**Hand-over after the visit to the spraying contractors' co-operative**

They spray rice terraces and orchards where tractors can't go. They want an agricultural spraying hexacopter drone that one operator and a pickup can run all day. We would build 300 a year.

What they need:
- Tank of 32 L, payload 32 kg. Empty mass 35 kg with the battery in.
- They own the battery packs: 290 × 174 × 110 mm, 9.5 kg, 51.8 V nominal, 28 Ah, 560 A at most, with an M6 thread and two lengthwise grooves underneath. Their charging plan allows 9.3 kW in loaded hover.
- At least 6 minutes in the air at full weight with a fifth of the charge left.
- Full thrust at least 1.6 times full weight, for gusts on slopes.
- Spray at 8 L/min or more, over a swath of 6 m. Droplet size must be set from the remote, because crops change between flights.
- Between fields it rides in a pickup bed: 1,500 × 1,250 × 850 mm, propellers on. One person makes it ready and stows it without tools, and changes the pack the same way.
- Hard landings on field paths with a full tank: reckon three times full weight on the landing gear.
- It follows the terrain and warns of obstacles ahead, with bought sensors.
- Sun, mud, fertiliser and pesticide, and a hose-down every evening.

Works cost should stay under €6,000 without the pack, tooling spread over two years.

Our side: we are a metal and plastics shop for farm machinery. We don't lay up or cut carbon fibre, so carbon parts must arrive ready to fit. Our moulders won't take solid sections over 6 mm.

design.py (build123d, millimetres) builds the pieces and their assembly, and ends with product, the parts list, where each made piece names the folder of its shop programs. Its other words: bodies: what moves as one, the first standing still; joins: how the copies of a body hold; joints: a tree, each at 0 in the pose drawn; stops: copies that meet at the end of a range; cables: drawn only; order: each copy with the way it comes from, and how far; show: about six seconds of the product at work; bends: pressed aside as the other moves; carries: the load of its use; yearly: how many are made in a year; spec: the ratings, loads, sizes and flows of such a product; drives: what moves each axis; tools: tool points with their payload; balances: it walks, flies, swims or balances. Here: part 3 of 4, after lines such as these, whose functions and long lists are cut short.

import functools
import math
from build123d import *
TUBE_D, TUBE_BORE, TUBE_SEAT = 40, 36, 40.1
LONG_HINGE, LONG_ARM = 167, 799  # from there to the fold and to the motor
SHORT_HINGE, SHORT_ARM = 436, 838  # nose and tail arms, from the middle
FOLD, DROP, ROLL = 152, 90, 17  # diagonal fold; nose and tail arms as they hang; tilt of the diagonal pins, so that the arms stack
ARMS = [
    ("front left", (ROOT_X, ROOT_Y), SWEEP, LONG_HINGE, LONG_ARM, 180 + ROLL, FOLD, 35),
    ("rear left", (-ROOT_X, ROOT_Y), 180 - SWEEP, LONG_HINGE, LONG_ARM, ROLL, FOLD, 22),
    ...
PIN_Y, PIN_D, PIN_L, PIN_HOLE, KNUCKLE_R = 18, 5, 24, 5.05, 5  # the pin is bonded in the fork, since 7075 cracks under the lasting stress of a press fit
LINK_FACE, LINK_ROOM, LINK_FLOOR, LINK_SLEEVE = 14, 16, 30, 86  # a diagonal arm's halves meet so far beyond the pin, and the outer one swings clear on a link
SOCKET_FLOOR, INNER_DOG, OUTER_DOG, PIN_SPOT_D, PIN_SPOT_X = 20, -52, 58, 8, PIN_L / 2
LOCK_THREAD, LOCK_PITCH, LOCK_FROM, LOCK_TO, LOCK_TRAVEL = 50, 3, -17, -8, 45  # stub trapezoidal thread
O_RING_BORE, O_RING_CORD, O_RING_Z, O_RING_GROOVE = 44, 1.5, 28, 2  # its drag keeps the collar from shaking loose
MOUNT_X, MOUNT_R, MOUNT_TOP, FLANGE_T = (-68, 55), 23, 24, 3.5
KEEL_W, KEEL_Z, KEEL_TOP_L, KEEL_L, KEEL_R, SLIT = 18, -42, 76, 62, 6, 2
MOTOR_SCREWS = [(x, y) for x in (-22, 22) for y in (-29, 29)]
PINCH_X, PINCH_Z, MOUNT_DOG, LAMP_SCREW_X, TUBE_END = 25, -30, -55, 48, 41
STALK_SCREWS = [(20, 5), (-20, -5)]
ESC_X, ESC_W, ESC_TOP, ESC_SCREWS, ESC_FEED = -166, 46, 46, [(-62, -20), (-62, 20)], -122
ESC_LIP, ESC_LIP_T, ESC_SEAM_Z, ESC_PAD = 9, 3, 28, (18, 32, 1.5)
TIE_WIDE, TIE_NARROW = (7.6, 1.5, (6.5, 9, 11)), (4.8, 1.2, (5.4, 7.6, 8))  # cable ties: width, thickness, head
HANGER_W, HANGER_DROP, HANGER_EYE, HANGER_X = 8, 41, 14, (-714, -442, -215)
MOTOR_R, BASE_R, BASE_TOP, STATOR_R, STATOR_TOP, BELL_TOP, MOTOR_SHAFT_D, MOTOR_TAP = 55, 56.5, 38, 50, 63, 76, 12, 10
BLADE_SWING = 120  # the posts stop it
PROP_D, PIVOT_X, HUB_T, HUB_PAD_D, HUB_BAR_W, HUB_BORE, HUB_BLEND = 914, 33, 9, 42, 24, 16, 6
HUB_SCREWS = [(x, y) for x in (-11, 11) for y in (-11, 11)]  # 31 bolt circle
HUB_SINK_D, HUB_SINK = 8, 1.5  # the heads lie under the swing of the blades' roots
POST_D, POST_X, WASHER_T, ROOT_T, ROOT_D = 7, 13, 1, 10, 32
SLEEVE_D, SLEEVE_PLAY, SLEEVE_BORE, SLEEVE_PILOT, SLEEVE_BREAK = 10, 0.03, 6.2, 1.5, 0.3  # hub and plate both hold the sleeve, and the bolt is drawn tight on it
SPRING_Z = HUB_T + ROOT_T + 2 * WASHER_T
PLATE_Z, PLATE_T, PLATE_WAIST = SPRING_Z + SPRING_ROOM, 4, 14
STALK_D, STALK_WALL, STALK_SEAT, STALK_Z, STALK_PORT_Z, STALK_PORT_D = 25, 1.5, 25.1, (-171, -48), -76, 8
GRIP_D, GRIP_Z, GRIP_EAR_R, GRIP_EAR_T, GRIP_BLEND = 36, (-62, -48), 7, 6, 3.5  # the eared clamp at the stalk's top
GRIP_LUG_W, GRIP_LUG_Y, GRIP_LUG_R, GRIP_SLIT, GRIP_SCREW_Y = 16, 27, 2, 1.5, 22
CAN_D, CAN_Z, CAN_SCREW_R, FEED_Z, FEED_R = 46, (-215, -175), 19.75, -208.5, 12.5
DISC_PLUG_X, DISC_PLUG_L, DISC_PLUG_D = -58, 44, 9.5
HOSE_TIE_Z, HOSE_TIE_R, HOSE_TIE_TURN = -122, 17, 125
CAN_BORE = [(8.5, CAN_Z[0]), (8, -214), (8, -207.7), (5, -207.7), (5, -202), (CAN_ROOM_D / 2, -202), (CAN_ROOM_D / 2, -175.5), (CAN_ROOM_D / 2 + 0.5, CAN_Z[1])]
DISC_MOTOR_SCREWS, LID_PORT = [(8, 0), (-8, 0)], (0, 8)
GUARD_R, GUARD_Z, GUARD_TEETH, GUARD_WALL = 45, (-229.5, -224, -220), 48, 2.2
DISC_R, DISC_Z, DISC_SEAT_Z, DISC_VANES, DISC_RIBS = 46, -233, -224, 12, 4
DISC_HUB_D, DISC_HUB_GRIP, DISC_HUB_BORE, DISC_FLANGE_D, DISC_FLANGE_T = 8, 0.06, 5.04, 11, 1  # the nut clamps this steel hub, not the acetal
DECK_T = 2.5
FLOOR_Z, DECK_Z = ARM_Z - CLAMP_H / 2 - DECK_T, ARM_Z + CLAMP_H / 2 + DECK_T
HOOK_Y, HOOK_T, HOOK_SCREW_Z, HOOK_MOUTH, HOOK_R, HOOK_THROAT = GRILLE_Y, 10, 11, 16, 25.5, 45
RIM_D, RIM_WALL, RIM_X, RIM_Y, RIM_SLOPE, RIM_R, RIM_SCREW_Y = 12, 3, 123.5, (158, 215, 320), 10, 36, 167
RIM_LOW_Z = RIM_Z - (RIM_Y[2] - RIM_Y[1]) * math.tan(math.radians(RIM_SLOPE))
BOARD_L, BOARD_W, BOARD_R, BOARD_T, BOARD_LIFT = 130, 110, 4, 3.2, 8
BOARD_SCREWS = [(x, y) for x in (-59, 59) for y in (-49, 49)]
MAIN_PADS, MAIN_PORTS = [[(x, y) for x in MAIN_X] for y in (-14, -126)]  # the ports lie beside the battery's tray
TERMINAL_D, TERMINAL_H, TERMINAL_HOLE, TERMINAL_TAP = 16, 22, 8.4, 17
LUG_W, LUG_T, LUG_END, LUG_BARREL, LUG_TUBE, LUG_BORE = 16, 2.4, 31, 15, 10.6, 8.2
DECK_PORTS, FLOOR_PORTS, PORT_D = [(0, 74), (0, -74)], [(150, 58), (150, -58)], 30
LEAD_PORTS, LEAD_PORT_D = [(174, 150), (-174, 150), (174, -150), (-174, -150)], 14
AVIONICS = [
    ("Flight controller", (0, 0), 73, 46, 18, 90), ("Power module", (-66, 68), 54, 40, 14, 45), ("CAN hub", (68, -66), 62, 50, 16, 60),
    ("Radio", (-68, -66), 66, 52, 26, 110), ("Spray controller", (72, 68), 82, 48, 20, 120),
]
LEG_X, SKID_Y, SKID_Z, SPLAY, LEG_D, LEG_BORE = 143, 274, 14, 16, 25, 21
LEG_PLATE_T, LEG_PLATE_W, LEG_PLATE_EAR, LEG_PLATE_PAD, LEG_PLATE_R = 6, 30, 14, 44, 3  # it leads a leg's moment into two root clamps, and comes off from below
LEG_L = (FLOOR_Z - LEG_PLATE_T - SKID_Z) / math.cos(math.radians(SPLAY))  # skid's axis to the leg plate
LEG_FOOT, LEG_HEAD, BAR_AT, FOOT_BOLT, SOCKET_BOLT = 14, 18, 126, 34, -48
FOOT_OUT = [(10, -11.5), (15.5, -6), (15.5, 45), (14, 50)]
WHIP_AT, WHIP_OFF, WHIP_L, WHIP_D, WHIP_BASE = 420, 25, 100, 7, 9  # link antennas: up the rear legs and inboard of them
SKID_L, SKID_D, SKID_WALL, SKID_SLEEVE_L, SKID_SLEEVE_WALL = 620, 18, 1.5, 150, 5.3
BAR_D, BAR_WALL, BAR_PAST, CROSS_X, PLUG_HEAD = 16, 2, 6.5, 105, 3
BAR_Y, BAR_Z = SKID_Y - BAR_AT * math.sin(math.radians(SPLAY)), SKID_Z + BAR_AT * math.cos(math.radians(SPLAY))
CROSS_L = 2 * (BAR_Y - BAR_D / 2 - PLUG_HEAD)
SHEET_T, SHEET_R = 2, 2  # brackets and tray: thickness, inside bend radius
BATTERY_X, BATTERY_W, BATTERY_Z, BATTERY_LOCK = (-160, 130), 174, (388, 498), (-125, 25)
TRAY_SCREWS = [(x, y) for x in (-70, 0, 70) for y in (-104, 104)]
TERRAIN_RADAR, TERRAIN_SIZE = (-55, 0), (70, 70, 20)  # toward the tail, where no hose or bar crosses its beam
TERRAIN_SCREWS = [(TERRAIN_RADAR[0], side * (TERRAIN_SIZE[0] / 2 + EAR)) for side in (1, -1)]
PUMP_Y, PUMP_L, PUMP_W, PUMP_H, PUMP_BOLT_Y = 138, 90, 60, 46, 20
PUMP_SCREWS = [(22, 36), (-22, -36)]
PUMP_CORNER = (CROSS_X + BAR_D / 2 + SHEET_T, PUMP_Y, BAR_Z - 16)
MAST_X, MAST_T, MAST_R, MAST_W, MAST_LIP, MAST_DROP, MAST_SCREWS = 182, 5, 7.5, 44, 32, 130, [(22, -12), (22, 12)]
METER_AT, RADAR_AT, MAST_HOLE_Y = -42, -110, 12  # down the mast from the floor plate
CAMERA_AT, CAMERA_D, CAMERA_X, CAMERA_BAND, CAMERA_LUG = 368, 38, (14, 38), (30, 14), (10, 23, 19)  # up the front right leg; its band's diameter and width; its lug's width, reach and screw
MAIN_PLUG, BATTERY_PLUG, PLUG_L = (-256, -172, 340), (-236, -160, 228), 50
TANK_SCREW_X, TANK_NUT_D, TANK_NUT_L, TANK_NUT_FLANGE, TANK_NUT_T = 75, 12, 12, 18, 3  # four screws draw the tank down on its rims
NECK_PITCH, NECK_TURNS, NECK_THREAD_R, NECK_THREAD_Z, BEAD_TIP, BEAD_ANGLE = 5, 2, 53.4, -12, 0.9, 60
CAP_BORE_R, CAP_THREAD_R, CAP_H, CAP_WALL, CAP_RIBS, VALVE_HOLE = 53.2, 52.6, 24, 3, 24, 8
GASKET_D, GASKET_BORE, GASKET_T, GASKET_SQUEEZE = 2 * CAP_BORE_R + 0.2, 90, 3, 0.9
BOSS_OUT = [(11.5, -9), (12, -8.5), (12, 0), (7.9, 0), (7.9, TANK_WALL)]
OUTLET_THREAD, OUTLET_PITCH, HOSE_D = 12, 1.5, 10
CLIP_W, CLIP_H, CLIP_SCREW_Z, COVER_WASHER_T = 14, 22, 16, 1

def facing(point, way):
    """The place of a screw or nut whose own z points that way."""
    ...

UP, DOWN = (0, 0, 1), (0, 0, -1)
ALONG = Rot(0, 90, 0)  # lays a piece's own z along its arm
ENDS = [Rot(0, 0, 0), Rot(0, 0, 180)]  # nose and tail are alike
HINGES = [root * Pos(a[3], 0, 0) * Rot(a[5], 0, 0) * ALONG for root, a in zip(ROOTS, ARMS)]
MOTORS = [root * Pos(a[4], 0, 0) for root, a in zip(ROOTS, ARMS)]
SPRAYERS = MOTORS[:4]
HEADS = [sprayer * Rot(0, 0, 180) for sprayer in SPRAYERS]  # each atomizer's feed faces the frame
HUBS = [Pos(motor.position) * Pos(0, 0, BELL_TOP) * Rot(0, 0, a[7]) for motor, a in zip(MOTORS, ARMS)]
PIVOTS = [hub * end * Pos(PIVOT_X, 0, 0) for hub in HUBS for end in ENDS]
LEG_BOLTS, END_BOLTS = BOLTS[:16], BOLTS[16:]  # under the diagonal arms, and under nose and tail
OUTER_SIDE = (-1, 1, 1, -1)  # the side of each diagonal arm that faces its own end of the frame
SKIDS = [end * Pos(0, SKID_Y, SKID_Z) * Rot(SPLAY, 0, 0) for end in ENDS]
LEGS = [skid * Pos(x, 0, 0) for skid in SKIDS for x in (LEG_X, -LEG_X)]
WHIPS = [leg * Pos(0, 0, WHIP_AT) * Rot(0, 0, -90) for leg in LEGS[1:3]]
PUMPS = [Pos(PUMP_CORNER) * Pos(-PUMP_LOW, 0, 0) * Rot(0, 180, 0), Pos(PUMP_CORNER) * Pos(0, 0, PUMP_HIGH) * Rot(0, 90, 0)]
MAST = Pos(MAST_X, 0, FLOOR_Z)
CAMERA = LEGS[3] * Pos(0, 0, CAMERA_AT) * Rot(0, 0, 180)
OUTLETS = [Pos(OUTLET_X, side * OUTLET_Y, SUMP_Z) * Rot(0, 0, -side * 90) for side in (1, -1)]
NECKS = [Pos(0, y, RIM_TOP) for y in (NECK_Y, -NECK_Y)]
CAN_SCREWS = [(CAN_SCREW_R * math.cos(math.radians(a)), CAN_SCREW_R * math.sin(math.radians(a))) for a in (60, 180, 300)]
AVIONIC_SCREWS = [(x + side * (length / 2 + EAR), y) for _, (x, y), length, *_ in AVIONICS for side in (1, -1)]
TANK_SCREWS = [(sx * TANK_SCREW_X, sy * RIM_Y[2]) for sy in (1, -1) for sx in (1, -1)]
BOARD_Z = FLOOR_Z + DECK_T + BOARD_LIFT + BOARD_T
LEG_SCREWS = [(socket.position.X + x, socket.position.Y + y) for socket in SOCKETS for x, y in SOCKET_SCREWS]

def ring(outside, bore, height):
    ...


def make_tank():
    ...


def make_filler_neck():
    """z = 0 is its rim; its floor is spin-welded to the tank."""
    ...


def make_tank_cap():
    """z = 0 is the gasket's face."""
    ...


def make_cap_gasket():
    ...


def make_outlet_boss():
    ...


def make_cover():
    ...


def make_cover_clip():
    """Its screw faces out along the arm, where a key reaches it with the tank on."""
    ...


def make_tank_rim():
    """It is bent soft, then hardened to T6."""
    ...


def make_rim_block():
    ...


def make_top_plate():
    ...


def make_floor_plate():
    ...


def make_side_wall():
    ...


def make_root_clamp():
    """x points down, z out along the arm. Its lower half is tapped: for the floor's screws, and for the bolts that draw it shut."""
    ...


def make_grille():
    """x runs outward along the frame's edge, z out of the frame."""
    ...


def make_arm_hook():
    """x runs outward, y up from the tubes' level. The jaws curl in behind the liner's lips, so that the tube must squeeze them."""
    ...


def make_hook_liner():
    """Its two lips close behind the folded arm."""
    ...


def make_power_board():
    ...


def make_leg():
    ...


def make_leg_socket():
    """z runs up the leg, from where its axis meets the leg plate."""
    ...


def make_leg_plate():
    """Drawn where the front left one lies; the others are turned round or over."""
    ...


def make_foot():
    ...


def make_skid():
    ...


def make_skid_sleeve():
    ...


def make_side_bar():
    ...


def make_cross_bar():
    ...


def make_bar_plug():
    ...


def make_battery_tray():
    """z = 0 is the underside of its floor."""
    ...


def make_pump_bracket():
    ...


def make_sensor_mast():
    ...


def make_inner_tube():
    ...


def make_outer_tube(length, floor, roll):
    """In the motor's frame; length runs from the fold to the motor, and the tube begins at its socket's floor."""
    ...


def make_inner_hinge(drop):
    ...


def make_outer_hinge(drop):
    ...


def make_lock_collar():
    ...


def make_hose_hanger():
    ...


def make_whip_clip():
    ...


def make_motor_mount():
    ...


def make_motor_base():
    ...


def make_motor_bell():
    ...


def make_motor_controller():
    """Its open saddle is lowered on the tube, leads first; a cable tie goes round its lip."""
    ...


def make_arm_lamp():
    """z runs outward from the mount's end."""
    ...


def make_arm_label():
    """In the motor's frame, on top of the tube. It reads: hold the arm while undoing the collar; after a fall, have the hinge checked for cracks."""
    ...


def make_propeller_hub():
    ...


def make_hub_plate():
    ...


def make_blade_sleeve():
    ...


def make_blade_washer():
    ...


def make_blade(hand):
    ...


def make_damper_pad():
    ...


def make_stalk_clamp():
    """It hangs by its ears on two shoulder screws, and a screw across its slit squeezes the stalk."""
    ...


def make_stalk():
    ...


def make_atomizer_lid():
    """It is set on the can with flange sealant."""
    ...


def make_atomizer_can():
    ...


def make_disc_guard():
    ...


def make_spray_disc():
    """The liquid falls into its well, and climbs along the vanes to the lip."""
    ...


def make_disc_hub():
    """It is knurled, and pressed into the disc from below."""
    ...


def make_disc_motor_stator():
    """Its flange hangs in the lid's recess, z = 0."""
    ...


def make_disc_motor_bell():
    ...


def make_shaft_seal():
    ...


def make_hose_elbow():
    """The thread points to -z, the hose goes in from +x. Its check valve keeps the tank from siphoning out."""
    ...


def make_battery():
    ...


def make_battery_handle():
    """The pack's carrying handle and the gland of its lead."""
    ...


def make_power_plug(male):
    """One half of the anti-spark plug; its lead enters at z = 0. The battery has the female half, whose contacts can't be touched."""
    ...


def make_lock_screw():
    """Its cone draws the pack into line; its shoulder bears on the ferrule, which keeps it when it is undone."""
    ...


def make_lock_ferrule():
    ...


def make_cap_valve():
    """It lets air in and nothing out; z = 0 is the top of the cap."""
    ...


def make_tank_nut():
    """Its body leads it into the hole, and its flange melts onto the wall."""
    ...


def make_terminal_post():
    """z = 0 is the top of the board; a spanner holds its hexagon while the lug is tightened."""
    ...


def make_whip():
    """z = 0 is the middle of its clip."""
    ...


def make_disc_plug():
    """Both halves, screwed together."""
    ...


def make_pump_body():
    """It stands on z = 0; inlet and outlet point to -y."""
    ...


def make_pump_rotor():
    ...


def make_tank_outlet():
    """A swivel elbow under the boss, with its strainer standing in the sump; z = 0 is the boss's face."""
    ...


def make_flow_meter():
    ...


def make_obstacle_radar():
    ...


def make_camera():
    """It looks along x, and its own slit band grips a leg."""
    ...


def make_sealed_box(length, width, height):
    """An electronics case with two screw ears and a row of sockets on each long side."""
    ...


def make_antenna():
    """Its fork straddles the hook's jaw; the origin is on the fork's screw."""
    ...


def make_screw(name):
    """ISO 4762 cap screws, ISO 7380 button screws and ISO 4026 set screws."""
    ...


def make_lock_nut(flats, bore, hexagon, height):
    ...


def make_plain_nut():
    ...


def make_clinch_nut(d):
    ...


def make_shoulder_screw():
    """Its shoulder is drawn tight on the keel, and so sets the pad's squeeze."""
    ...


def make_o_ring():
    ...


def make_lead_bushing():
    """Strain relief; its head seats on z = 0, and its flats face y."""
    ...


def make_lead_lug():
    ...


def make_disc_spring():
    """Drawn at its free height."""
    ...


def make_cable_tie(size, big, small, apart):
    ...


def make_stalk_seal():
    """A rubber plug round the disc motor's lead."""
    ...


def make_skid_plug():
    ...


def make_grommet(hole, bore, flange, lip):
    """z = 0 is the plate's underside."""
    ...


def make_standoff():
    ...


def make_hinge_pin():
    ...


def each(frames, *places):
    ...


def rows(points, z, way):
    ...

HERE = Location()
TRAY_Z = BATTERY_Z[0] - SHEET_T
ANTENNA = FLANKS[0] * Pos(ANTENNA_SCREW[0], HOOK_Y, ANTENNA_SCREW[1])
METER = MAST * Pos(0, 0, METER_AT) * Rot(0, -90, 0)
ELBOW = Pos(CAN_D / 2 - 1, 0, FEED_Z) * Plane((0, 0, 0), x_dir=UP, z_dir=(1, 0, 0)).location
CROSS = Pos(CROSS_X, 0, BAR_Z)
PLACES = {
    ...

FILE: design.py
    "Tank nut": rows(TANK_SCREWS, RIM_LOW_Z + RIM_D / 2, UP),
    "Tank screw": rows(TANK_SCREWS, RIM_LOW_Z - RIM_D / 2, DOWN),
    "Filler neck": NECKS,
    "Tank cap": each(NECKS, Pos(0, 0, -GASKET_SQUEEZE)),
    "Cap gasket": each(NECKS, Pos(0, 0, -GASKET_SQUEEZE)),
    "Cap valve": each(NECKS, Pos(0, 0, GASKET_T + CAP_WALL - GASKET_SQUEEZE)),
    "Outlet boss": OUTLETS,
    "Tank outlet": each(OUTLETS, Pos(0, 0, BOSS_OUT[0][1])),
    "Power board": [Pos(0, 0, FLOOR_Z + DECK_T + BOARD_LIFT)],
    "Board standoff": rows(BOARD_SCREWS, FLOOR_Z + DECK_T, UP),
    "Board screw": rows(BOARD_SCREWS, FLOOR_Z, DOWN) + rows(BOARD_SCREWS, BOARD_Z, UP),
    "Terminal post": rows(MAIN_PADS, BOARD_Z, UP),
    "Lead lug": [Pos(x, y, BOARD_Z + TERMINAL_H) * Rot(0, 0, -90) for x, y in MAIN_PADS],
    "Lug bolt": rows(MAIN_PADS, BOARD_Z + TERMINAL_H + LUG_T, UP),
    **{name: [Pos(*place, DECK_Z)] for name, place, *_ in AVIONICS},
    "Case nut": rows(AVIONIC_SCREWS, DECK_Z - DECK_T, DOWN),
    "Case screw": rows(AVIONIC_SCREWS, DECK_Z + 3, UP),
    "Antenna": [ANTENNA],
    "Antenna screw": [ANTENNA * facing((0, -HOOK_T, 0), (0, -1, 0))],
    "Leg": [leg * Rot(0, 0, 180 * (k % 2)) for k, leg in enumerate(LEGS)],
    "Leg socket": each(LEGS, Pos(0, 0, LEG_L)),
    "Socket screw": rows(LEG_SCREWS, FLOOR_Z, UP),
    "Leg plate": [end * Pos(0, 0, FLOOR_Z - LEG_PLATE_T / 2) * flip for end in ENDS for flip in (Rot(0, 0, 0), Rot(0, 180, 0))],
    "Plate screw": rows(LEG_BOLTS, FLOOR_Z - LEG_PLATE_T, DOWN),
    "Whip clip": WHIPS,
    "Whip": each(WHIPS, Pos(WHIP_OFF, 0, 0)),
    "Foot": LEGS,
    "Leg screw": each(LEGS, *[facing((0, FOOT_OUT[1][0], z), (0, 1, 0)) for z in (FOOT_BOLT, LEG_L + SOCKET_BOLT, 0)]),
    "Leg nut": each(LEGS, *[facing((0, -FOOT_OUT[1][0], z), (0, -1, 0)) for z in (FOOT_BOLT, LEG_L + SOCKET_BOLT, 0)]),
    "Bar bolt": each(LEGS, facing((0, LEG_D / 2, BAR_AT), (0, 1, 0))),
    "Bar nut": each(LEGS, facing((0, -LEG_D / 2, BAR_AT), (0, -1, 0))),
    "Skid": SKIDS,
    "Skid sleeve": each(SKIDS, *[Pos(side * (SKID_L - SKID_SLEEVE_L) / 2, 0, 0) for side in (1, -1)]),
    "Skid plug": each(SKIDS, *[facing((side * SKID_L / 2, 0, 0), (side, 0, 0)) for side in (1, -1)]),
    "Side bar": each(SKIDS, Pos(0, 0, BAR_AT)),
    "Cross bar": [CROSS * Rot(0, 0, 90)],
    "Bar plug": [CROSS * end * Pos(0, CROSS_L / 2, 0) * Rot(-90, 0, 0) for end in ENDS],
    "Plug screw": [CROSS * end * facing((0, BAR_Y + BAR_D / 2, 0), (0, 1, 0)) for end in ENDS],
    "Battery tray": [Pos(0, 0, TRAY_Z)],
    "Tray screw": rows(TRAY_SCREWS, FLOOR_Z - SHEET_T, DOWN),
    "Battery": [HERE],
    "Battery handle": [Pos(BATTERY_X[0], 0, sum(BATTERY_Z) / 2)],
    "Battery lock": [facing((*BATTERY_LOCK, TRAY_Z), DOWN)],
    "Lock ferrule": [facing((*BATTERY_LOCK, TRAY_Z), DOWN)],
    "Main plug": [Pos(MAIN_PLUG)],
    "Battery plug": [Pos(BATTERY_PLUG)],
    "Terrain radar": [Pos(*TERRAIN_RADAR, TRAY_Z) * Rot(180, 0, 90)],
    "Radar nut": rows(TERRAIN_SCREWS, BATTERY_Z[0], UP),
    "Radar screw": rows(TERRAIN_SCREWS, TRAY_Z - 3, DOWN),
    "Pump bracket": [Pos(PUMP_CORNER)],
    "Bracket bolt": [facing((PUMP_CORNER[0], PUMP_Y + y, BAR_Z), (1, 0, 0)) for y in (PUMP_BOLT_Y, -PUMP_BOLT_Y)],
    "Bracket nut": [facing((CROSS_X - BAR_D / 2, PUMP_Y + y, BAR_Z), (-1, 0, 0)) for y in (PUMP_BOLT_Y, -PUMP_BOLT_Y)],
    "Pump body": PUMPS,
    "Pump rotor": each(PUMPS, Pos(0, 0, PUMP_H / 2) * Rot(-90, 0, 0)),
    "Pump screw": each(PUMPS, *rows(PUMP_SCREWS, -SHEET_T, DOWN)),
    "Sensor mast": [MAST],
    "Mast bolt": each([MAST], *rows(MAST_SCREWS, -MAST_T, DOWN)),
    "Flow meter": [METER],
    "Obstacle radar": [MAST * Pos(MAST_T, 0, RADAR_AT) * ALONG],
    "Camera": [CAMERA],
    "Camera screw": [CAMERA * facing((-CAMERA_LUG[0] / 2, CAMERA_LUG[2], 0), (-1, 0, 0))],
    "Mast screw": [MAST * facing((x, y, z), (way, 0, 0)) for x, z, way in ((MAST_T, METER_AT, 1), (0, RADAR_AT, -1)) for y in (MAST_HOLE_Y, -MAST_HOLE_Y)],
    "Inner tube": HINGES,
    "Inner hinge": HINGES[:4],
    "Outer hinge": HINGES[:4],
    "Inner drop hinge": HINGES[4:],
    "Outer drop hinge": HINGES[4:],
    "Lock collar": HINGES,
    "Collar ring": each(HINGES, Pos(0, 0, O_RING_Z)),

    "Hinge pin": each(HINGES, facing((-PIN_L / 2, PIN_Y, 0), (1, 0, 0))),
    "Inner dog": each(HINGES, *[facing((side * 22.9, 0, INNER_DOG), (side, 0, 0)) for side in (1, -1)]),
    "Outer dog": each(HINGES, *[facing((side * 21.85, 0, OUTER_DOG), (side, 0, 0)) for side in (1, -1)]),
    "Long tube": MOTORS[:4],
    "Short tube": MOTORS[4:],
    "Arm label": MOTORS[4:],
    "Hose hanger": each(SPRAYERS, *[Pos(x, 0, 0) * ALONG for x in HANGER_X]),
    "Motor mount": MOTORS,
    "Mount dog": each(MOTORS, *[facing((MOUNT_DOG, side * MOUNT_R, 0), (0, side, 0)) for side in (1, -1)]),
    "Pinch screw": each(MOTORS, *[facing((x, -KEEL_W / 2, PINCH_Z), (0, -1, 0)) for x in (PINCH_X, -PINCH_X)]),
    "Motor controller": MOTORS,
    "Controller screw": each(MOTORS, *rows(ESC_SCREWS, MOUNT_TOP + 3, UP)),
    "Controller tie": each(MOTORS, Pos(ESC_X - ESC_LIP / 2, 0, 0) * Rot(0, -90, 0)),
    "Arm lamp": each(MOTORS, Pos(MOUNT_X[1], 0, 0) * ALONG),
    "Lamp screw": each(MOTORS, facing((LAMP_SCREW_X, -MOUNT_R, 0), (0, -1, 0))),
    "Motor base": MOTORS,
    "Motor screw": each(MOTORS, *rows(MOTOR_SCREWS, MOUNT_TOP - FLANGE_T, DOWN)),
    "Motor bell": each(HUBS, Pos(0, 0, -BELL_TOP)),
    "Propeller hub": HUBS,
    "Hub screw": each(HUBS, *rows(HUB_SCREWS, HUB_T - HUB_SINK, UP)),
    "Hub plate": each(HUBS, Pos(0, 0, PLATE_Z)),
    "Post screw": each(HUBS, *rows([(POST_X, 0), (-POST_X, 0)], PLATE_Z + PLATE_T, UP)),
    "Blade bolt": each(PIVOTS, Pos(0, 0, PLATE_Z + PLATE_T)),
    "Blade washer": each(PIVOTS, Pos(0, 0, HUB_T), Pos(0, 0, SPRING_Z - WASHER_T)),
    "Blade sleeve": each(PIVOTS, Pos(0, 0, HUB_T - SLEEVE_PILOT)),
    "Blade spring": each(PIVOTS, Pos(0, 0, SPRING_Z)),
    "Blade CW": each([p for n, p in enumerate(PIVOTS) if n // 2 % 2 == 0], Pos(0, 0, HUB_T + WASHER_T + ROOT_T / 2)),
    "Blade CCW": each([p for n, p in enumerate(PIVOTS) if n // 2 % 2 == 1], Pos(0, 0, HUB_T + WASHER_T + ROOT_T / 2)),
    "Damper pad": each(SPRAYERS, Pos(0, 0, GRIP_Z[1])),
    "Stalk clamp": SPRAYERS,
    "Ear screw": each(SPRAYERS, *rows(STALK_SCREWS, GRIP_Z[0], DOWN)),
    "Stalk": SPRAYERS,
    "Stalk screw": each(SPRAYERS, facing((GRIP_LUG_W / 2, GRIP_SCREW_Y, sum(GRIP_Z) / 2), (1, 0, 0))),
    "Stalk seal": each(SPRAYERS, facing((-STALK_D / 2, 0, STALK_PORT_Z), (-1, 0, 0))),
    "Disc plug": each(SPRAYERS, Pos(DISC_PLUG_X, 0, STALK_PORT_Z) * ALONG),
    "Hose tie": [sprayer * Pos(0, 0, HOSE_TIE_Z) * Rot(0, 0, -side * HOSE_TIE_TURN) for sprayer, side in zip(SPRAYERS, OUTER_SIDE)],
    "Atomizer lid": HEADS,
    "Atomizer can": HEADS,
    "Lid screw": each(HEADS, *rows(CAN_SCREWS, STALK_Z[0], UP)),
    "Disc motor stator": each(HEADS, Pos(0, 0, CAN_Z[1])),
    "Disc motor bell": each(HEADS, Pos(0, 0, CAN_Z[1])),
    "Disc motor screw": each(HEADS, *rows(DISC_MOTOR_SCREWS, STALK_Z[0], UP)),
    "Shaft seal": each(HEADS, facing((0, 0, CAN_BORE[2][1]), DOWN)),
    "Hose elbow": each(HEADS, ELBOW),
    "Disc guard": HEADS,
    "Guard screw": each(HEADS, *rows(CAN_SCREWS, CAN_Z[0] - GUARD_WALL, DOWN)),
    "Spray disc": HEADS,
    "Disc hub": each(HEADS, Pos(0, 0, DISC_Z)),
    "Disc nut": each(HEADS, facing((0, 0, DISC_Z - DISC_FLANGE_T), DOWN)),
}
# Screws without a lock nut are set with threadlocker. The dogs only pin the tubes, and clamp nothing.
SCREWS = {
    "Clamp bolt": "ISO4762 M4x35", "Hook screw": "ISO7380 M4x16", "Rim screw": "ISO7380 M4x25", "Cover screw": "ISO7380 M3x6", "Board screw": "ISO7380 M3x6",
    "Case screw": "ISO7380 M3x8", "Antenna screw": "ISO7380 M3x20", "Socket screw": "ISO7380 M4x12", "Leg screw": "ISO7380 M4x35", "Bar bolt": "ISO7380 M4x30",
    "Plug screw": "ISO7380 M5x30", "Tray screw": "ISO7380 M4x8", "Radar screw": "ISO7380 M3x8", "Bracket bolt": "ISO7380 M4x25", "Pump screw": "ISO7380 M4x10",
    "Mast screw": "ISO7380 M3x12", "Inner dog": "ISO4026 M4x5", "Outer dog": "ISO4026 M3x4", "Mount dog": "ISO4026 M4x5", "Pinch screw": "ISO4762 M4x16",
    "Controller screw": "ISO7380 M3x6", "Lamp screw": "ISO7380 M3x8", "Motor screw": "ISO4762 M4x12", "Hub screw": "ISO4762 M4x16", "Post screw": "ISO7380 M3x10",
    "Blade bolt": "ISO7380 M6x25", "Mast bolt": "ISO7380 M4x10", "Stalk screw": "ISO4762 M4x16", "Camera screw": "ISO7380 M3x10", "Lid screw": "ISO4762 M3x10", "Disc motor screw": "ISO7380 M3x8",
    "Guard screw": "ISO7380 M3x8", "Root dog": "ISO4026 M4x5", "Clamp screw": "ISO7380 M4x10", "Plate screw": "ISO7380 M4x16", "Block screw": "ISO7380 M4x10",
    "Tank screw": "ISO7380 M5x20", "Lug bolt": "ISO7380 M8x16",
}


def copies(name, shape=None):
    shape = shape or make_screw(SCREWS[name])
    return [place * shape for place in PLACES[name]]


if __name__ == "__main__":
    lock_nut = make_lock_nut(7, 4, 3.2, 5)
    boxes = {name: make_sealed_box(*size) for name, _, *size, _ in AVIONICS}
    assembly = Compound(children=[
        *copies("Floor plate", make_floor_plate()),  # Floor plate
        *copies("Top plate", make_top_plate()),  # Top plate
        *copies("Port grommet", make_grommet(PORT_D, 24, 36, 2.2)),  # Port grommet
        *copies("Lead grommet", make_grommet(LEAD_PORT_D, 10, 17, 2.2)),  # Lead grommet
        *copies("Lead bushing", make_lead_bushing()),  # Lead bushing
        *copies("Floor nut", make_clinch_nut(4)),  # Floor nut
        *copies("Side wall", make_side_wall()),  # Side wall
        *copies("Root clamp", make_root_clamp()),  # Root clamp
        *copies("Clamp bolt"),  # Clamp bolt
        *copies("Clamp screw"),  # Clamp screw
        *copies("Root dog"),  # Root dog
        *copies("Grille", make_grille()),  # Grille
        *copies("Arm hook", make_arm_hook()),  # Arm hook
        *copies("Hook liner", make_hook_liner()),  # Hook liner
        *copies("Hook screw"),  # Hook screw
        *copies("Tank rim", make_tank_rim()),  # Tank rim
        *copies("Rim screw"),  # Rim screw
        *copies("Rim block", make_rim_block()),  # Rim block
        *copies("Block screw"),  # Block screw
        *copies("Cover clip", make_cover_clip()),  # Cover clip
        *copies("Clip nut", make_clinch_nut(3)),  # Clip nut
        *copies("Cover", make_cover()),  # Cover
        *copies("Cover washer", ring(7, 3.2, COVER_WASHER_T)),  # Cover washer
        *copies("Cover screw"),  # Cover screw
        *copies("Tank", make_tank()),  # Tank
        *copies("Tank nut", make_tank_nut()),  # Tank nut
        *copies("Tank screw"),  # Tank screw
        *copies("Filler neck", make_filler_neck()),  # Filler neck
        *copies("Tank cap", make_tank_cap()),  # Tank cap
        *copies("Cap gasket", make_cap_gasket()),  # Cap gasket
        *copies("Cap valve", make_cap_valve()),  # Cap valve
        *copies("Outlet boss", make_outlet_boss()),  # Outlet boss
        *copies("Tank outlet", make_tank_outlet()),  # Tank outlet
        *copies("Power board", make_power_board()),  # Power board
        *copies("Board standoff", make_standoff()),  # Board standoff
        *copies("Board screw"),  # Board screw
        *copies("Terminal post", make_terminal_post()),  # Terminal post
        *copies("Lead lug", make_lead_lug()),  # Lead lug
        *copies("Lug bolt"),  # Lug bolt
        *copies("Flight controller", boxes["Flight controller"]),  # Flight controller
        *copies("Power module", boxes["Power module"]),  # Power module
        *copies("CAN hub", boxes["CAN hub"]),  # CAN hub
        *copies("Radio", boxes["Radio"]),  # Radio
        *copies("Spray controller", boxes["Spray controller"]),  # Spray controller
        *copies("Case nut", make_clinch_nut(3)),  # Case nut
        *copies("Case screw"),  # Case screw
        *copies("Antenna", make_antenna()),  # Antenna
        *copies("Antenna screw"),  # Antenna screw
        *copies("Leg", make_leg()),  # Leg
        *copies("Leg socket", make_leg_socket()),  # Leg socket
        *copies("Socket screw"),  # Socket screw
        *copies("Leg plate", make_leg_plate()),  # Leg plate
        *copies("Plate screw"),  # Plate screw
        *copies("Whip clip", make_whip_clip()),  # Whip clip
        *copies("Whip", make_whip()),  # Whip
        *copies("Foot", make_foot()),  # Foot
        *copies("Leg screw"),  # Leg screw
        *copies("Leg nut", make_plain_nut()),  # Leg nut
        *copies("Bar bolt"),  # Bar bolt
        *copies("Bar nut", lock_nut),  # Bar nut
        *copies("Skid", make_skid()),  # Skid
        *copies("Skid sleeve", make_skid_sleeve()),  # Skid sleeve
        *copies("Skid plug", make_skid_plug()),  # Skid plug
        *copies("Side bar", make_side_bar()),  # Side bar
        *copies("Cross bar", make_cross_bar()),  # Cross bar
        *copies("Bar plug", make_bar_plug()),  # Bar plug
        *copies("Plug screw"),  # Plug screw
        *copies("Battery tray", make_battery_tray()),  # Battery tray
        *copies("Tray screw"),  # Tray screw
        *copies("Battery", make_battery()),  # Battery
        *copies("Battery handle", make_battery_handle()),  # Battery handle
        *copies("Battery lock", make_lock_screw()),  # Battery lock
        *copies("Lock ferrule", make_lock_ferrule()),  # Lock ferrule
        *copies("Main plug", make_power_plug(male=True)),  # Main plug
        *copies("Battery plug", make_power_plug(male=False)),  # Battery plug
        *copies("Terrain radar", make_sealed_box(*TERRAIN_SIZE)),  # Terrain radar
        *copies("Radar nut", make_clinch_nut(3)),  # Radar nut
        *copies("Radar screw"),  # Radar screw
        *copies("Pump bracket", make_pump_bracket()),  # Pump bracket
        *copies("Bracket bolt"),  # Bracket bolt
        *copies("Bracket nut", lock_nut),  # Bracket nut
        *copies("Pump body", make_pump_body()),  # Pump body
        *copies("Pump rotor", make_pump_rotor()),  # Pump rotor
        *copies("Pump screw"),  # Pump screw
        *copies("Sensor mast", make_sensor_mast()),  # Sensor mast
        *copies("Mast bolt"),  # Mast bolt
        *copies("Flow meter", make_flow_meter()),  # Flow meter
        *copies("Obstacle radar", make_obstacle_radar()),  # Obstacle radar
        *copies("Camera", make_camera()),  # Camera
        *copies("Camera screw"),  # Camera screw
        *copies("Mast screw"),  # Mast screw
        *copies("Inner tube", make_inner_tube()),  # Inner tube
        *copies("Inner hinge", make_inner_hinge(drop=False)),  # Inner hinge
        *copies("Outer hinge", make_outer_hinge(drop=False)),  # Outer hinge
        *copies("Inner drop hinge", make_inner_hinge(drop=True)),  # Inner drop hinge
        *copies("Outer drop hinge", make_outer_hinge(drop=True)),  # Outer drop hinge
        *copies("Lock collar", make_lock_collar()),  # Lock collar
        *copies("Collar ring", make_o_ring()),  # Collar ring
        *copies("Hinge pin", make_hinge_pin()),  # Hinge pin
        *copies("Inner dog"),  # Inner dog
        *copies("Outer dog"),  # Outer dog
        *copies("Long tube", make_outer_tube(LONG_ARM - LONG_HINGE, LINK_FLOOR, ROLL)),  # Long tube
        *copies("Short tube", make_outer_tube(SHORT_ARM - SHORT_HINGE, SOCKET_FLOOR, -90)),  # Short tube
        *copies("Hose hanger", make_hose_hanger()),  # Hose hanger
        *copies("Motor mount", make_motor_mount()),  # Motor mount
        *copies("Mount dog"),  # Mount dog
        *copies("Pinch screw"),  # Pinch screw
        *copies("Motor controller", make_motor_controller()),  # Motor controller
        *copies("Controller screw"),  # Controller screw
        *copies("Controller tie", make_cable_tie(TIE_WIDE, TUBE_D / 2, TUBE_D / 2, ESC_LIP_T)),  # Controller tie
        *copies("Arm lamp", make_arm_lamp()),  # Arm lamp
        *copies("Arm label", make_arm_label()),  # Arm label
        *copies("Lamp screw"),  # Lamp screw
        *copies("Motor base", make_motor_base()),  # Motor base
        *copies("Motor screw"),  # Motor screw
        *copies("Motor bell", make_motor_bell()),  # Motor bell
        *copies("Propeller hub", make_propeller_hub()),  # Propeller hub
        *copies("Hub screw"),  # Hub screw
        *copies("Hub plate", make_hub_plate()),  # Hub plate
        *copies("Post screw"),  # Post screw
        *copies("Blade bolt"),  # Blade bolt
        *copies("Blade washer", make_blade_washer()),  # Blade washer
        *copies("Blade sleeve", make_blade_sleeve()),  # Blade sleeve
        *copies("Blade spring", make_disc_spring()),  # Blade spring
        *copies("Blade CW", make_blade(-1)),  # Blade CW
        *copies("Blade CCW", make_blade(1)),  # Blade CCW
        *copies("Damper pad", make_damper_pad()),  # Damper pad
        *copies("Stalk clamp", make_stalk_clamp()),  # Stalk clamp
        *copies("Ear screw", make_shoulder_screw()),  # Ear screw
        *copies("Stalk", make_stalk()),  # Stalk
        *copies("Stalk screw"),  # Stalk screw
        *copies("Stalk seal", make_stalk_seal()),  # Stalk seal
        *copies("Disc plug", make_disc_plug()),  # Disc plug
        *copies("Hose tie", make_cable_tie(TIE_NARROW, STALK_D / 2, 4.5, HOSE_TIE_R)),  # Hose tie
        *copies("Atomizer lid", make_atomizer_lid()),  # Atomizer lid
        *copies("Atomizer can", make_atomizer_can()),  # Atomizer can
        *copies("Lid screw"),  # Lid screw
        *copies("Disc motor stator", make_disc_motor_stator()),  # Disc motor stator
        *copies("Disc motor bell", make_disc_motor_bell()),  # Disc motor bell
        *copies("Disc motor screw"),  # Disc motor screw
        *copies("Shaft seal", make_shaft_seal()),  # Shaft seal
        *copies("Hose elbow", make_hose_elbow()),  # Hose elbow
        *copies("Disc guard", make_disc_guard()),  # Disc guard
        *copies("Guard screw"),  # Guard screw
        *copies("Spray disc", make_spray_disc()),  # Spray disc
        *copies("Disc hub", make_disc_hub()),  # Disc hub
        *copies("Disc nut", make_lock_nut(8, 5, 4.7, 6.2)),  # Disc nut
    ])


# ---------------------------------------------------------------- the product
def of(piece, k=0, among=1):
    """The names of a piece's copies, or of the k-th share of them."""
    count = len(PLACES[piece]) // among
    return [f"{piece}-{k * count + n + 1}" for n in range(count)]


def on_arm(k, *pieces):
    """Arm k's copies of pieces that all six arms, or the four diagonal ones, have."""
    return [copy for piece in pieces for copy in of(piece, k, 4 if piece in SPRAY_FIXED + SPRAY_TURNING + ["Hose hanger"] else 6)]


def tube_of(k):
    return f"Long tube-{k + 1}" if k < 4 else f"Short tube-{k - 3}"


def halves_of(k):
    """Arm k's inner and outer hinge."""
    return [f"{side} hinge-{k + 1}" if k < 4 else f"{side} drop hinge-{k - 3}" for side in ("Inner", "Outer")]


def blades_of(k):
    return of("Blade CCW" if k % 2 else "Blade CW", k // 2, 3)


def spot(place, x=0, y=0, z=0):
    return [round(v, 3) for v in (place * Pos(x, y, z)).position]


def heading(place, way=UP):
    return [round(v, 5) for v in (place * Pos(way)).position - place.position]


def thread(d, start, end, male=False, pitch=None):
    return {"male": male, "d": d, "pitch": pitch or {3: 0.5, 4: 0.7, 5: 0.8, 6: 1, 8: 1.25}[d], "from": list(start), "to": list(end)}


def made(folder, material, finish, **more):
    return {"folder": folder, "material": material, "finish": finish, **more}


def bought(name, material, finish, grams, **more):
    return {"bought": name, "material": material, "finish": finish, "grams": grams, **more}


ARM_FIXED = ["Outer dog", "Motor mount", "Mount dog", "Pinch screw", "Motor controller", "Controller screw", "Controller tie", "Arm lamp", "Lamp screw", "Motor base", "Motor screw"]
ARM_TURNING = ["Motor bell", "Propeller hub", "Hub screw", "Hub plate", "Post screw", "Blade bolt", "Blade washer", "Blade sleeve", "Blade spring"]
SPRAY_FIXED = ["Damper pad", "Stalk clamp", "Ear screw", "Stalk", "Stalk screw", "Stalk seal", "Disc plug", "Hose tie", "Atomizer lid", "Atomizer can", "Lid screw", "Disc motor stator", "Disc motor screw", "Shaft seal", "Hose elbow", "Disc guard", "Guard screw"]
SPRAY_TURNING = ["Disc motor bell", "Spray disc", "Disc hub", "Disc nut"]
ALLOY, HARD_ALLOY, SHEET, PROFILE = "aluminium 6061-T6", "aluminium 7075-T6", "aluminium 5052-H32", "aluminium 6063-T6"
RUBBER, FKM, FOAM, ACETAL, NYLON, STAINLESS = "rubber EPDM", "rubber FKM", "foam", "acetal (POM)", "PA6-GF30", "stainless steel 303"
BLACK, SILVER, PLASTIC, CARBON = "#202124 anodised aluminium", "aluminium", "black plastic", "#2c2d31 plastic"
MOTOR = "sealed brushless outrunner motor 10015, 85 KV, 14S, 120 A peak, IPX6"
DISC_MOTOR = "brushless outrunner motor 2514, 320 KV, 14S, 110 W, long shaft"
PUMP = "brushless motor with diaphragm pump head, 5 L/min, 44-60 V, 60 W"
BATTERY = "lithium battery pack 14S 28 Ah 51.8 V, 20 C, with fuse, protection, thermistor and handle"
LOCK = "captive panel screw M6 with cone point, knurled head 24, in a self-clinching ferrule"
PLUG = "anti-spark plug 300 A continuous, 500 A peak"
MAST_TAPS = [thread(3, (0, y, 0), (0, y, 8)) for y in (MAST_HOLE_Y, -MAST_HOLE_Y)]
UNITS = {
    "Flight controller": "flight controller with IMU and barometer, 5 V 3 W", "Power module": "power module 14S to 12 V and 5 V, 60 W", "CAN hub": "CAN hub, 8 ports, 12 V",
    "Radio": "radio and video link 2.4 GHz, 12 V 6 W", "Spray controller": "spray controller 14S, six brushless drivers of 4 A, flow and level inputs",
}

pieces = {
    "Floor plate": made("floor_plate", ALLOY, BLACK), "Top plate": made("top_plate", ALLOY, BLACK), "Root clamp": made("root_clamp", ALLOY, BLACK),
    "Side wall": made("side_wall", ALLOY, BLACK), "Rim block": made("rim_block", ALLOY, BLACK), "Leg plate": made("leg_plate", ALLOY, BLACK),
    "Grille": made("grille", NYLON, PLASTIC), "Arm hook": made("arm_hook", ALLOY, BLACK), "Hook liner": made("hook_liner", RUBBER, "black rubber"),
    "Tank rim": made("tank_rim", ALLOY, BLACK), "Cover clip": made("cover_clip", SHEET, BLACK), "Cover": made("cover", "ASA", "#f85a2c plastic"),
    "Tank": made("tank", "HDPE", "#f3f0fa plastic"),
    "Filler neck": made("filler_neck", "HDPE", "#f3f0fa plastic"), "Tank cap": made("tank_cap", "PP", "#2b8fe6 plastic"),
    "Cap gasket": made("cap_gasket", FOAM, "black rubber"),  # closed-cell EPDM
    "Outlet boss": made("outlet_boss", "HDPE", "#f3f0fa plastic"),
    "Power board": made("power_board", "FR4", "green"),
    "Leg socket": made("leg_socket", ALLOY, BLACK), "Foot": made("foot", ALLOY, BLACK), "Skid": made("skid", PROFILE, BLACK),
    "Skid sleeve": made("skid_sleeve", FOAM, "#c9ccd4 rubber"), "Side bar": made("side_bar", PROFILE, BLACK), "Cross bar": made("cross_bar", PROFILE, BLACK),
    "Bar plug": made("bar_plug", ALLOY, BLACK), "Battery tray": made("battery_tray", SHEET, BLACK), "Pump bracket": made("pump_bracket", SHEET, BLACK),
    "Sensor mast": made("sensor_mast", SHEET, BLACK),
    "Inner hinge": made("inner_hinge", HARD_ALLOY, BLACK), "Inner drop hinge": made("inner_drop_hinge", HARD_ALLOY, BLACK),
    "Outer hinge": made("outer_hinge", HARD_ALLOY, BLACK), "Outer drop hinge": made("outer_drop_hinge", HARD_ALLOY, BLACK),
    "Lock collar": made("lock_collar", ALLOY, BLACK), "Whip clip": made("whip_clip", "PA6", PLASTIC),
    "Hose hanger": made("hose_hanger", "PA6", PLASTIC), "Motor mount": made("motor_mount", ALLOY, BLACK),
    "Propeller hub": made("propeller_hub", ALLOY, BLACK), "Hub plate": made("hub_plate", ALLOY, BLACK), "Blade washer": made("blade_washer", ACETAL, PLASTIC),
    "Blade sleeve": made("blade_sleeve", STAINLESS, "stainless steel"), "Disc hub": made("disc_hub", STAINLESS, "stainless steel"),
    "Blade CW": made("blade_cw", NYLON, "#595a62 plastic"), "Blade CCW": made("blade_ccw", NYLON, "#595a62 plastic"),
    "Damper pad": made("damper_pad", RUBBER, "black rubber"), "Stalk clamp": made("stalk_clamp", ALLOY, SILVER), "Stalk": made("stalk", PROFILE, BLACK),
    "Atomizer lid": made("atomizer_lid", ALLOY, BLACK), "Atomizer can": made("atomizer_can", ALLOY, SILVER),
    "Disc guard": made("disc_guard", NYLON, PLASTIC), "Spray disc": made("spray_disc", ACETAL, PLASTIC),
    # the carbon tubes come cut, drilled and slotted to drawing
    "Inner tube": bought("3K carbon tube 40 x 36 x 260", "carbon fibre", CARBON, 96),
    "Long tube": bought("3K carbon tube 40 x 36 x 643", "carbon fibre", CARBON, 235),
    "Short tube": bought("3K carbon tube 40 x 36 x 423", "carbon fibre", CARBON, 154),
    "Leg": bought("3K carbon tube 25 x 21 x 477", "carbon fibre", CARBON, 106),
    "Motor base": bought(MOTOR, "aluminium, copper and silicon steel", BLACK, 680, threads=[thread(4, (x, y, MOUNT_TOP), (x, y, MOUNT_TOP + MOTOR_TAP)) for x, y in MOTOR_SCREWS]),
    "Motor bell": bought(MOTOR, "aluminium, steel and NdFeB magnets", BLACK, 390, threads=[thread(4, (x, y, BELL_TOP), (x, y, BELL_TOP - MOTOR_TAP)) for x, y in HUB_SCREWS]),
    "Collar ring": {"bought": "ORING 44x1.5"},
    "Hinge pin": bought("hardened dowel pin 5 m6 x 24, stainless steel C1, ISO 8734", "stainless steel", "stainless steel", 3.7),
    "Blade spring": bought("disc spring DIN 2093 C, 20 x 10.2 x 0.5, 254 N", "stainless spring steel", "stainless steel", 0.91, flexible=True),
    "Motor controller": bought("potted FOC motor controller 14S 150 A, with CAN telemetry", "aluminium", BLACK, 220),
    "Arm lamp": bought("LED navigation lamp 12 V 2 W", "PC", "#e4e6ea plastic", 28),
    "Arm label": bought("printed warning label 70 x 37, polycarbonate film, self-adhesive", "PC", "#ffd21f plastic", 0.5),
    "Disc motor stator": bought(DISC_MOTOR, "copper on silicon steel", "copper", 41, threads=[thread(3, (x, y, 0), (x, y, -4)) for x, y in DISC_MOTOR_SCREWS]),
    "Disc motor bell": bought(DISC_MOTOR, "stainless steel", "stainless steel", 40, threads=[thread(5, (0, 0, DISC_Z - CAN_Z[1] + 1), (0, 0, DISC_Z - CAN_Z[1] - 9), True)]),
    "Shaft seal": bought("rotary shaft seal 6 x 16 x 7, type A, FKM", "rubber", "black rubber", 2.7),
    "Hose elbow": bought("push-in elbow M6 with seal and anti-drip check valve 0.3 bar, 8 mm tube", "PBT", "#e4e6ea plastic", 8, threads=[thread(6, (0, 0, 0), (0, 0, -6), True)]),
    "Tank outlet": bought("tank outlet elbow M12 x 1.5, 10 mm tube, with seal, strainer and level switch", "acetal", PLASTIC, 22, threads=[thread(OUTLET_THREAD, (0, 0, 0), (0, 0, 12), True, OUTLET_PITCH)]),
    "Pump body": bought(PUMP, NYLON, PLASTIC, 230, threads=[thread(4, (x, y, 0), (x, y, 10)) for x, y in PUMP_SCREWS]), "Pump rotor": bought(PUMP, "steel", "blackened steel", 110),
    "Battery": bought(BATTERY, "lithium cells in ABS", "#b9bec2 plastic", 9500, threads=[thread(6, (*BATTERY_LOCK, BATTERY_Z[0]), (*BATTERY_LOCK, BATTERY_Z[0] + 12))]),
    "Battery handle": bought(BATTERY, "ABS", "#3c3f43 plastic", 50),
    "Battery lock": bought(LOCK, "stainless steel", "blackened steel", 33, threads=[thread(6, (0, 0, 0), (0, 0, -9.75), True)]), "Lock ferrule": bought(LOCK, "stainless steel", "blackened steel", 14),
    "Main plug": bought(f"{PLUG}, male", "PA6", PLASTIC, 60), "Battery plug": bought(f"{PLUG}, female", "PA6", PLASTIC, 55),
    "Terminal post": bought("solder-in terminal post M8 female, 16 x 22, tinned copper, 500 A", "copper", "tin", 30, threads=[thread(8, (0, 0, TERMINAL_H), (0, 0, TERMINAL_H - TERMINAL_TAP))]),
    "Lead lug": bought("bare ring terminal 35 mm2, M8", "copper", "tin", 11.1),
    "Disc plug": bought("sealed in-line plug and socket M8, 3 poles, 60 V 4 A", "TPU", PLASTIC, 9),
    "Whip": bought("whip antenna 2.4 GHz, 3 dBi, with 0.6 m of coaxial lead and SMA plug", "TPU", PLASTIC, 14),
    "Cap valve": bought("snap-in one-way breather valve for an 8 mm hole, opens inward at 10 mbar", "PP", "#f3f0fa plastic", 0.7),
    "Tank nut": bought("spin-weld boss 12 x 12 with flange 18 x 3 and blind brass thread M5", "HDPE", "#f3f0fa plastic", 3, threads=[thread(5, (0, 0, 0), (0, 0, TANK_NUT_L - 2))]),
    "Controller tie": bought("cable tie 7.6 x 200", "PA66", PLASTIC, 2.6, flexible=True), "Hose tie": bought("cable tie 4.8 x 200", "PA66", PLASTIC, 1, flexible=True),
    "Flow meter": bought("two-channel flow meter 10 L/min, 5 V, four outlets", "acetal", PLASTIC, 95, threads=MAST_TAPS),
    "Obstacle radar": bought("obstacle radar 24 GHz, 12 V 3 W", "ABS", PLASTIC, 190, threads=MAST_TAPS),
    "Camera": bought("FPV camera with lamp and clamp for a 25 mm tube, 12 V 2 W", "aluminium and glass", BLACK, 50, threads=[thread(3, (GRIP_SLIT / 2, CAMERA_LUG[2], 0), (CAMERA_LUG[0] / 2, CAMERA_LUG[2], 0))]),
    "Terrain radar": bought("terrain radar 24 GHz, 12 V 2 W", "ABS", PLASTIC, 90),
    "Antenna": bought("GNSS antenna and compass, 5 V", "ASA", "#f1e9e6 plastic", 55, threads=[thread(3, (0, HOOK_T / 2, 0), (0, HOOK_T, 0))]),
    **{name: bought(UNITS[name], "aluminium", BLACK, grams) for name, *_, grams in AVIONICS},
    "Board standoff": bought("hexagon standoff M3 x 8, female-female, 5.5 across flats, brass", "brass", "brass", 1.4, threads=[thread(3, (0, 0, z), (0, 0, 4)) for z in (0, BOARD_LIFT)]),
    **{name: {"bought": "ISO10511 M4", "finish": "stainless steel"} for name in ("Bar nut", "Bracket nut")},
    "Port grommet": bought("rubber grommet for a 30 mm hole, 30 x 24, 2.5 mm panel", "rubber", "black rubber", 4.5, flexible=True),
    "Lead grommet": bought("rubber grommet for a 14 mm hole, 14 x 10, 2.5 mm panel", "rubber", "black rubber", 1, flexible=True),
    "Cover washer": bought("rubber washer 3.2 x 7 x 1, EPDM", RUBBER, "black rubber", 0.04),
    "Lead bushing": bought("strain relief bushing, hole 22.2 x 20, round cord 12.2", "PA6", PLASTIC, 5),
    "Stalk seal": bought("cable sealing plug for an 8 mm hole, 4 mm cable", FKM, "black rubber", 0.4),
    "Skid plug": bought("ribbed end plug for round tube 18 x 1.5", "LDPE", "#c9ccd4 plastic", 1.8),
    "Ear screw": bought("shoulder screw 5 x 20, M4", "stainless steel", "stainless steel", 5.7, threads=[thread(4, (0, 0, -20), (0, 0, -28), True)]),
    "Floor nut": {"bought": "CLINCH M4"},
    **{name: {"bought": "CLINCH M3"} for name in ("Case nut", "Clip nut", "Radar nut")},
    "Leg nut": {"bought": "ISO4032 M4", "finish": "stainless steel"},
    "Disc nut": {"bought": "ISO7040 M5", "finish": "stainless steel"},
    **{name: {"bought": size, "finish": "stainless steel"} for name, size in SCREWS.items()},
}

GROMMETS = {"Floor plate-1": of("Port grommet")[:2] + of("Lead grommet", 0, 2) + of("Lead bushing"), "Top plate-1": of("Port grommet")[2:] + of("Lead grommet", 1, 2)}
bodies, joints, stops, drives = {"frame": of("Floor plate")}, [], [], []
joins = [[grommet, plate, "snap"] for plate, grommets in GROMMETS.items() for grommet in grommets]
joins += [[nut, sheet, "press"] for piece, sheet in (("Floor nut", "Floor plate-1"), ("Case nut", "Top plate-1"), ("Radar nut", "Battery tray-1")) for nut in of(piece)]
joins += [["Battery handle-1", "Battery-1", "weld"]]  # the handle comes fixed to the pack
joins += [["Lock ferrule-1", "Battery tray-1", "press"]] + [[post, "Power board-1", "solder"] for post in of("Terminal post")]
joins += [["Camera-1", "Leg-4", "clamp"]]
joins += [[nut, "Tank-1", "weld"] for nut in of("Tank nut")]  # spin-welded
STOW = (-40, 105, 105, -40, 90, 90)  # each hub's angle to its arm when the blades are stowed
HOOK_OF = (2, 3, 1, 4)  # the hook that takes each diagonal arm


def stowed(k):
    """Joint values that release arm k's collar and lay its two blades side by side."""
    name, _, bearing, *_, angle = ARMS[k]
    turn = (bearing + STOW[k] - angle + 180) % 360 - 180
    return {f"{name} collar": 360 * LOCK_TRAVEL / LOCK_PITCH, f"{name} rotor": turn * (1 if k % 2 else -1), f"{name} blade 1": 90, f"{name} blade 2": -90}


# At each end the lower diagonal arm folds first, then the middle arm drops, then the upper one folds over it.
FOLD_AFTER = [stowed(0), {**stowed(4), "tail fold": DROP, **stowed(1)}, {**stowed(5), "nose fold": DROP, **stowed(2)}, stowed(3), stowed(4), stowed(5)]
for k, (name, *_, fold, _) in enumerate(ARMS):
    n, arm, rotor, hinge, motor = k + 1, f"{name} arm", f"{name} rotor", HINGES[k], MOTORS[k]
    inner, outer = halves_of(k)
    bodies[arm] = [tube_of(k), outer] + on_arm(k, *ARM_FIXED) + (on_arm(k, *SPRAY_FIXED) + on_arm(k, "Hose hanger")[1:] if k < 4 else [f"Arm label-{k - 3}"])
    bodies[f"{name} collar"], bodies[rotor] = on_arm(k, "Lock collar", "Collar ring"), on_arm(k, *ARM_TURNING)
    joints += [
        # The collar holds the open arm. Folded, a diagonal arm is held by its hook's liner, and nose and tail are lowered by hand and lean on their stops
        {"name": f"{name} fold", "type": "hinge", "on": "frame", "moves": arm, "at": spot(hinge, y=PIN_Y), "axis": heading(hinge, (-1, 0, 0)), "range": [0, fold], "after": FOLD_AFTER[k], "holds_by": [f"Lock collar-{n}", outer]},
        # The collar's thread is on the inner hinge; it turns off it and then slides clear along the arm
        {"name": f"{name} collar", "type": "screw", "on": arm, "moves": f"{name} collar", "at": spot(hinge), "axis": heading(hinge), "pitch": LOCK_PITCH, "range": [0, 360 * LOCK_TRAVEL / LOCK_PITCH], "comes_out": True},
        {"name": rotor, "type": "hinge", "on": arm, "moves": rotor, "at": spot(motor, z=50), "axis": UP if k % 2 else DOWN},
    ]
    stops += [{"joint": f"{name} fold", "at": at, "between": [outer, inner]} for at in (0, fold)]
    # 85 rpm/V at 51.8 V; 0.11 N m/A at 60 A and at 120 A
    drives.append({"joint": rotor, "by": [f"Motor base-{n}", f"Motor bell-{n}"], "rated": 6.6, "peak": 13, "speed": 26400})
    for side, blade in enumerate(blades_of(k)):
        bodies[f"{name} blade {side + 1}"] = [blade]
        joints.append({"name": f"{name} blade {side + 1}", "type": "hinge", "on": rotor, "moves": f"{name} blade {side + 1}", "at": spot(PIVOTS[2 * k + side], z=14), "axis": UP, "range": [-BLADE_SWING, BLADE_SWING], "holds_by": [f"Blade washer-{4 * k + 2 * side + 2}", blade]})
    joins += [[f"Inner tube-{n}", clamp, "clamp"] for clamp in on_arm(k, "Root clamp")] + [
        [f"Inner tube-{n}", inner, "glue"], [f"Hinge pin-{n}", inner, "glue"], [tube_of(k), outer, "glue"], [tube_of(k), f"Motor mount-{n}", "clamp"], [f"Controller tie-{n}", tube_of(k), "tie"],
    ]
    if k < 4:
        bodies[f"{name} disc"] = on_arm(k, *SPRAY_TURNING)
        joints.append({"name": f"{name} disc", "type": "hinge", "on": arm, "moves": f"{name} disc", "at": spot(motor, z=-190), "axis": UP})
        drives.append({"joint": f"{name} disc", "by": [f"Disc motor stator-{n}", f"Disc motor bell-{n}"], "rated": 0.075, "peak": 0.12, "speed": 84000})  # 14,000 rpm up to 1.2 L/min, 6,500 at 2.5
        joins += [[hanger, tube, "glue"] for hanger, tube in zip(on_arm(k, "Hose hanger"), (f"Inner tube-{n}", tube_of(k), tube_of(k)))]
        joins += [[f"Stalk-{n}", f"Atomizer lid-{n}", "glue"], [f"Stalk-{n}", f"Stalk clamp-{n}", "clamp"], [f"Shaft seal-{n}", f"Atomizer can-{n}", "press"], [f"Hook liner-{n}", f"Arm hook-{n}", "glue"]]
        joins += [[f"Leg-{n}", f"Leg socket-{n}", "glue"], [f"Leg-{n}", f"Foot-{n}", "glue"], [f"Skid sleeve-{n}", f"Skid-{k // 2 + 1}", "press"], [f"Skid plug-{n}", f"Skid-{k // 2 + 1}", "press"]]
        joins += [[f"Stalk seal-{n}", f"Stalk-{n}", "press"], [f"Clip nut-{n}", f"Cover clip-{n}", "press"], [f"Disc hub-{n}", f"Spray disc-{n}", "press"], [f"Hose tie-{n}", f"Stalk-{n}", "tie"]]

for k, (pump, neck) in enumerate(zip(PUMPS, NECKS)):
    n = k + 1
    bodies[f"pump {n}"], bodies[f"cap {n}"] = [f"Pump rotor-{n}"], [f"Tank cap-{n}", f"Cap gasket-{n}", f"Cap valve-{n}"]
    joints += [
        {"name": f"pump {n}", "type": "hinge", "on": "frame", "moves": f"pump {n}", "at": spot(pump, z=PUMP_H / 2), "axis": (0, 1, 0)},
        {"name": f"cap {n}", "type": "screw", "on": "frame", "moves": f"cap {n}", "at": spot(neck), "axis": UP, "pitch": NECK_PITCH, "range": [0, 1440], "comes_out": True},
    ]
    drives.append({"joint": f"pump {n}", "by": [f"Pump body-{n}", f"Pump rotor-{n}"], "rated": 0.15, "peak": 0.3, "speed": 21000})
    joins += [[f"Cap gasket-{n}", f"Tank cap-{n}", "press"], [f"Bar plug-{n}", "Cross bar-1", "glue"], [f"Outlet boss-{n}", "Tank-1", "weld"], [f"Filler neck-{n}", "Tank-1", "weld"]]  # spin-welded
    joins += [[f"Cap valve-{n}", f"Tank cap-{n}", "snap"], [f"Whip clip-{n}", f"Leg-{n + 1}", "glue"], [f"Whip-{n}", f"Whip clip-{n}", "glue"], [f"Arm label-{n}", f"Short tube-{n}", "glue"]]


# ---------------------------------------------------------------- order of assembly
def put(names, way=UP, travel=70):
    """Steps for these copies, each coming from that direction of its own; those that come the same way share a step."""
    steps = {}
    for copy in [names] if isinstance(names, str) else names:
        piece, _, n = copy.rpartition("-")
        steps.setdefault(tuple(heading(PLACES[piece][int(n) - 1], way)), []).append(copy)
    return [{"put": group, "from": list(start), "travel": travel} for start, group in steps.items()]


def group(name, steps, way, travel):
    return [{"group": name, "steps": steps}, {"put": [f"@{name}"], "from": list(way), "travel": travel}]


def first(copy):
    return [{"put": [copy]}]


def tied(copy):
    return [{"put": [copy], "in_place": "tied"}]


def gear_side(k):
    legs = (2 * k + 1, 2 * k + 2)
    steps = first(f"Side bar-{k + 1}") + put([f"Leg-{n}" for n in legs], (1, 0, 0), 40) + put(of("Bar bolt", k, 2)) + put(of("Bar nut", k, 2))
    steps += put("Camera-1", UP, 145) + put("Camera screw-1", UP, 20) if k else []
    steps += put(f"Whip clip-{k + 1}", UP, 90) + put(f"Whip-{k + 1}", DOWN, 30) + put([f"Leg socket-{n}" for n in legs])
    steps += [{"put": of("Leg plate", k, 2), "from": UP, "travel": 30}] + put(of("Socket screw", k, 2))
    steps += put([f"Foot-{n}" for n in legs], DOWN) + put(f"Skid-{k + 1}", (1, 0, 0), 640) + put(of("Leg screw", k, 2)) + put(of("Leg nut", k, 2))
    return steps + put(f"Skid sleeve-{legs[0]}", (1, 0, 0), 160) + put(f"Skid sleeve-{legs[1]}", (-1, 0, 0), 160) + put(of("Skid plug", k, 2))


def atomizer_steps(k):
    n = k + 1
    steps = first(f"Atomizer lid-{n}") + [{"put": on_arm(k, "Disc motor stator", "Disc motor bell"), "from": DOWN, "travel": 40}] + put(on_arm(k, "Disc motor screw"))
    can = first(f"Atomizer can-{n}") + put(f"Shaft seal-{n}") + put(f"Hose elbow-{n}")
    steps += group(f"can {n}", can, DOWN, 90) + put(on_arm(k, "Lid screw")) + put(f"Disc guard-{n}", DOWN) + put(on_arm(k, "Guard screw"))
    disc = first(f"Spray disc-{n}") + put(f"Disc hub-{n}", DOWN, 20)
    return steps + group(f"disc {n}", disc, DOWN, 70) + put(f"Disc nut-{n}") + put(f"Stalk-{n}") + put(f"Stalk seal-{n}", UP, 15)


def arm_steps(k):
    n, out, (inner, outer) = k + 1, (1, 0, 0), halves_of(k)
    hangers = on_arm(k, "Hose hanger") if k < 4 else []
    ringed = {"group": f"collar {n}", "steps": first(f"Lock collar-{n}") + put(f"Collar ring-{n}", UP, 15)}
    collar = {"put": [f"@collar {n}"], "path": [heading(HINGES[k], (0, 0, z)) for z in (12, 700)], "lead": LOCK_PITCH, "at": spot(HINGES[k])}
    steps = first(f"Inner tube-{n}") + put(hangers[:1], UP, 90) + put(inner) + put(on_arm(k, "Inner dog")) + put(outer) + put(f"Hinge pin-{n}")
    steps += put(tube_of(k), out) + put(on_arm(k, "Outer dog")) + [ringed, collar] + put(hangers[1:2], UP, 520) + put(hangers[2:], UP, 250)
    steps += put(f"Motor mount-{n}", out, 130) + put(f"Motor controller-{n}", UP, 40) + put(on_arm(k, "Mount dog", "Controller screw", "Pinch screw")) + tied(f"Controller tie-{n}")
    steps += put(f"Arm lamp-{n}") + put(f"Lamp screw-{n}") + [{"put": on_arm(k, "Motor base", "Motor bell"), "from": UP, "travel": 40}] + put(on_arm(k, "Motor screw"))
    if k < 4:
        steps += put(f"Damper pad-{n}", DOWN) + put(f"Stalk clamp-{n}", DOWN) + put(on_arm(k, "Ear screw")) + group(f"atomizer {n}", atomizer_steps(k), DOWN, 40) + put(f"Stalk screw-{n}")
        steps += put(f"Disc plug-{n}", (1, 0, 0), 30) + tied(f"Hose tie-{n}")
    else:
        steps += put(f"Arm label-{n - 4}", UP, 40)
    return steps


pumps = first("Pump bracket-1")
for k, pump in enumerate(PUMPS):
    pumps += [{"put": [f"Pump body-{k + 1}", f"Pump rotor-{k + 1}"], "from": heading(pump), "travel": 40}] + put(of("Pump screw", k, 2))
tray = first("Battery tray-1") + put(of("Radar nut"), UP, 20) + put("Terrain radar-1") + put(of("Radar screw")) + put("Lock ferrule-1", UP, 20)
board = first("Power board-1") + put(of("Terminal post"), UP, 20)
floor = first("Floor plate-1") + put(of("Floor nut")) + put(GROMMETS["Floor plate-1"], UP, 20) + put(of("Board standoff")) + put(of("Board screw")[:4])
floor += group("board", board, UP, 70) + put(of("Board screw")[4:]) + put(of("Lead lug"), UP, 20) + put(of("Lug bolt")) + put(of("Rim block")) + put(of("Block screw"))
floor += group("tray", tray, DOWN, 40) + put("Sensor mast-1", DOWN) + put(of("Tray screw") + of("Mast bolt"))
deck = first("Top plate-1") + put(of("Case nut")) + put(GROMMETS["Top plate-1"], UP, 20) + put([f"{a[0]}-1" for a in AVIONICS]) + put(of("Case screw"))
order = first("Cross bar-1") + put(of("Bar plug")) + group("left gear", gear_side(0), (0, 1, 0), 60) + group("right gear", gear_side(1), (0, -1, 0), 60) + put(of("Plug screw"))
order += group("pumps", pumps, (1, 0, 0), 140) + put(of("Bracket bolt")) + put(of("Bracket nut")) + group("floor", floor, UP, 240)
order += put(of("Root clamp"), (-1, 0, 0)) + [{"put": of("Plate screw", k, 4), "path": [[0, 0, -50], [math.copysign(250, ARMS[k][1][0]), 0, 0]]} for k in range(4)]
order += put(of("Clamp screw"), UP, 520) + put(of("Side wall"), (0, 1, 0))
order += put("Flow meter-1", UP, 340) + put(of("Mast screw")[:2]) + put("Obstacle radar-1") + put(of("Mast screw")[2:], UP, 360)
for n in range(1, 5):
    flank = first(f"Grille-{n}") + put(f"Arm hook-{n}", (1, 0, 0)) + put(of("Hook screw", n - 1, 4)) + put(f"Hook liner-{n}")
    order += group(f"flank {n}", flank + (put("Antenna-1") + put("Antenna screw-1") if n == 1 else []), UP, 150)
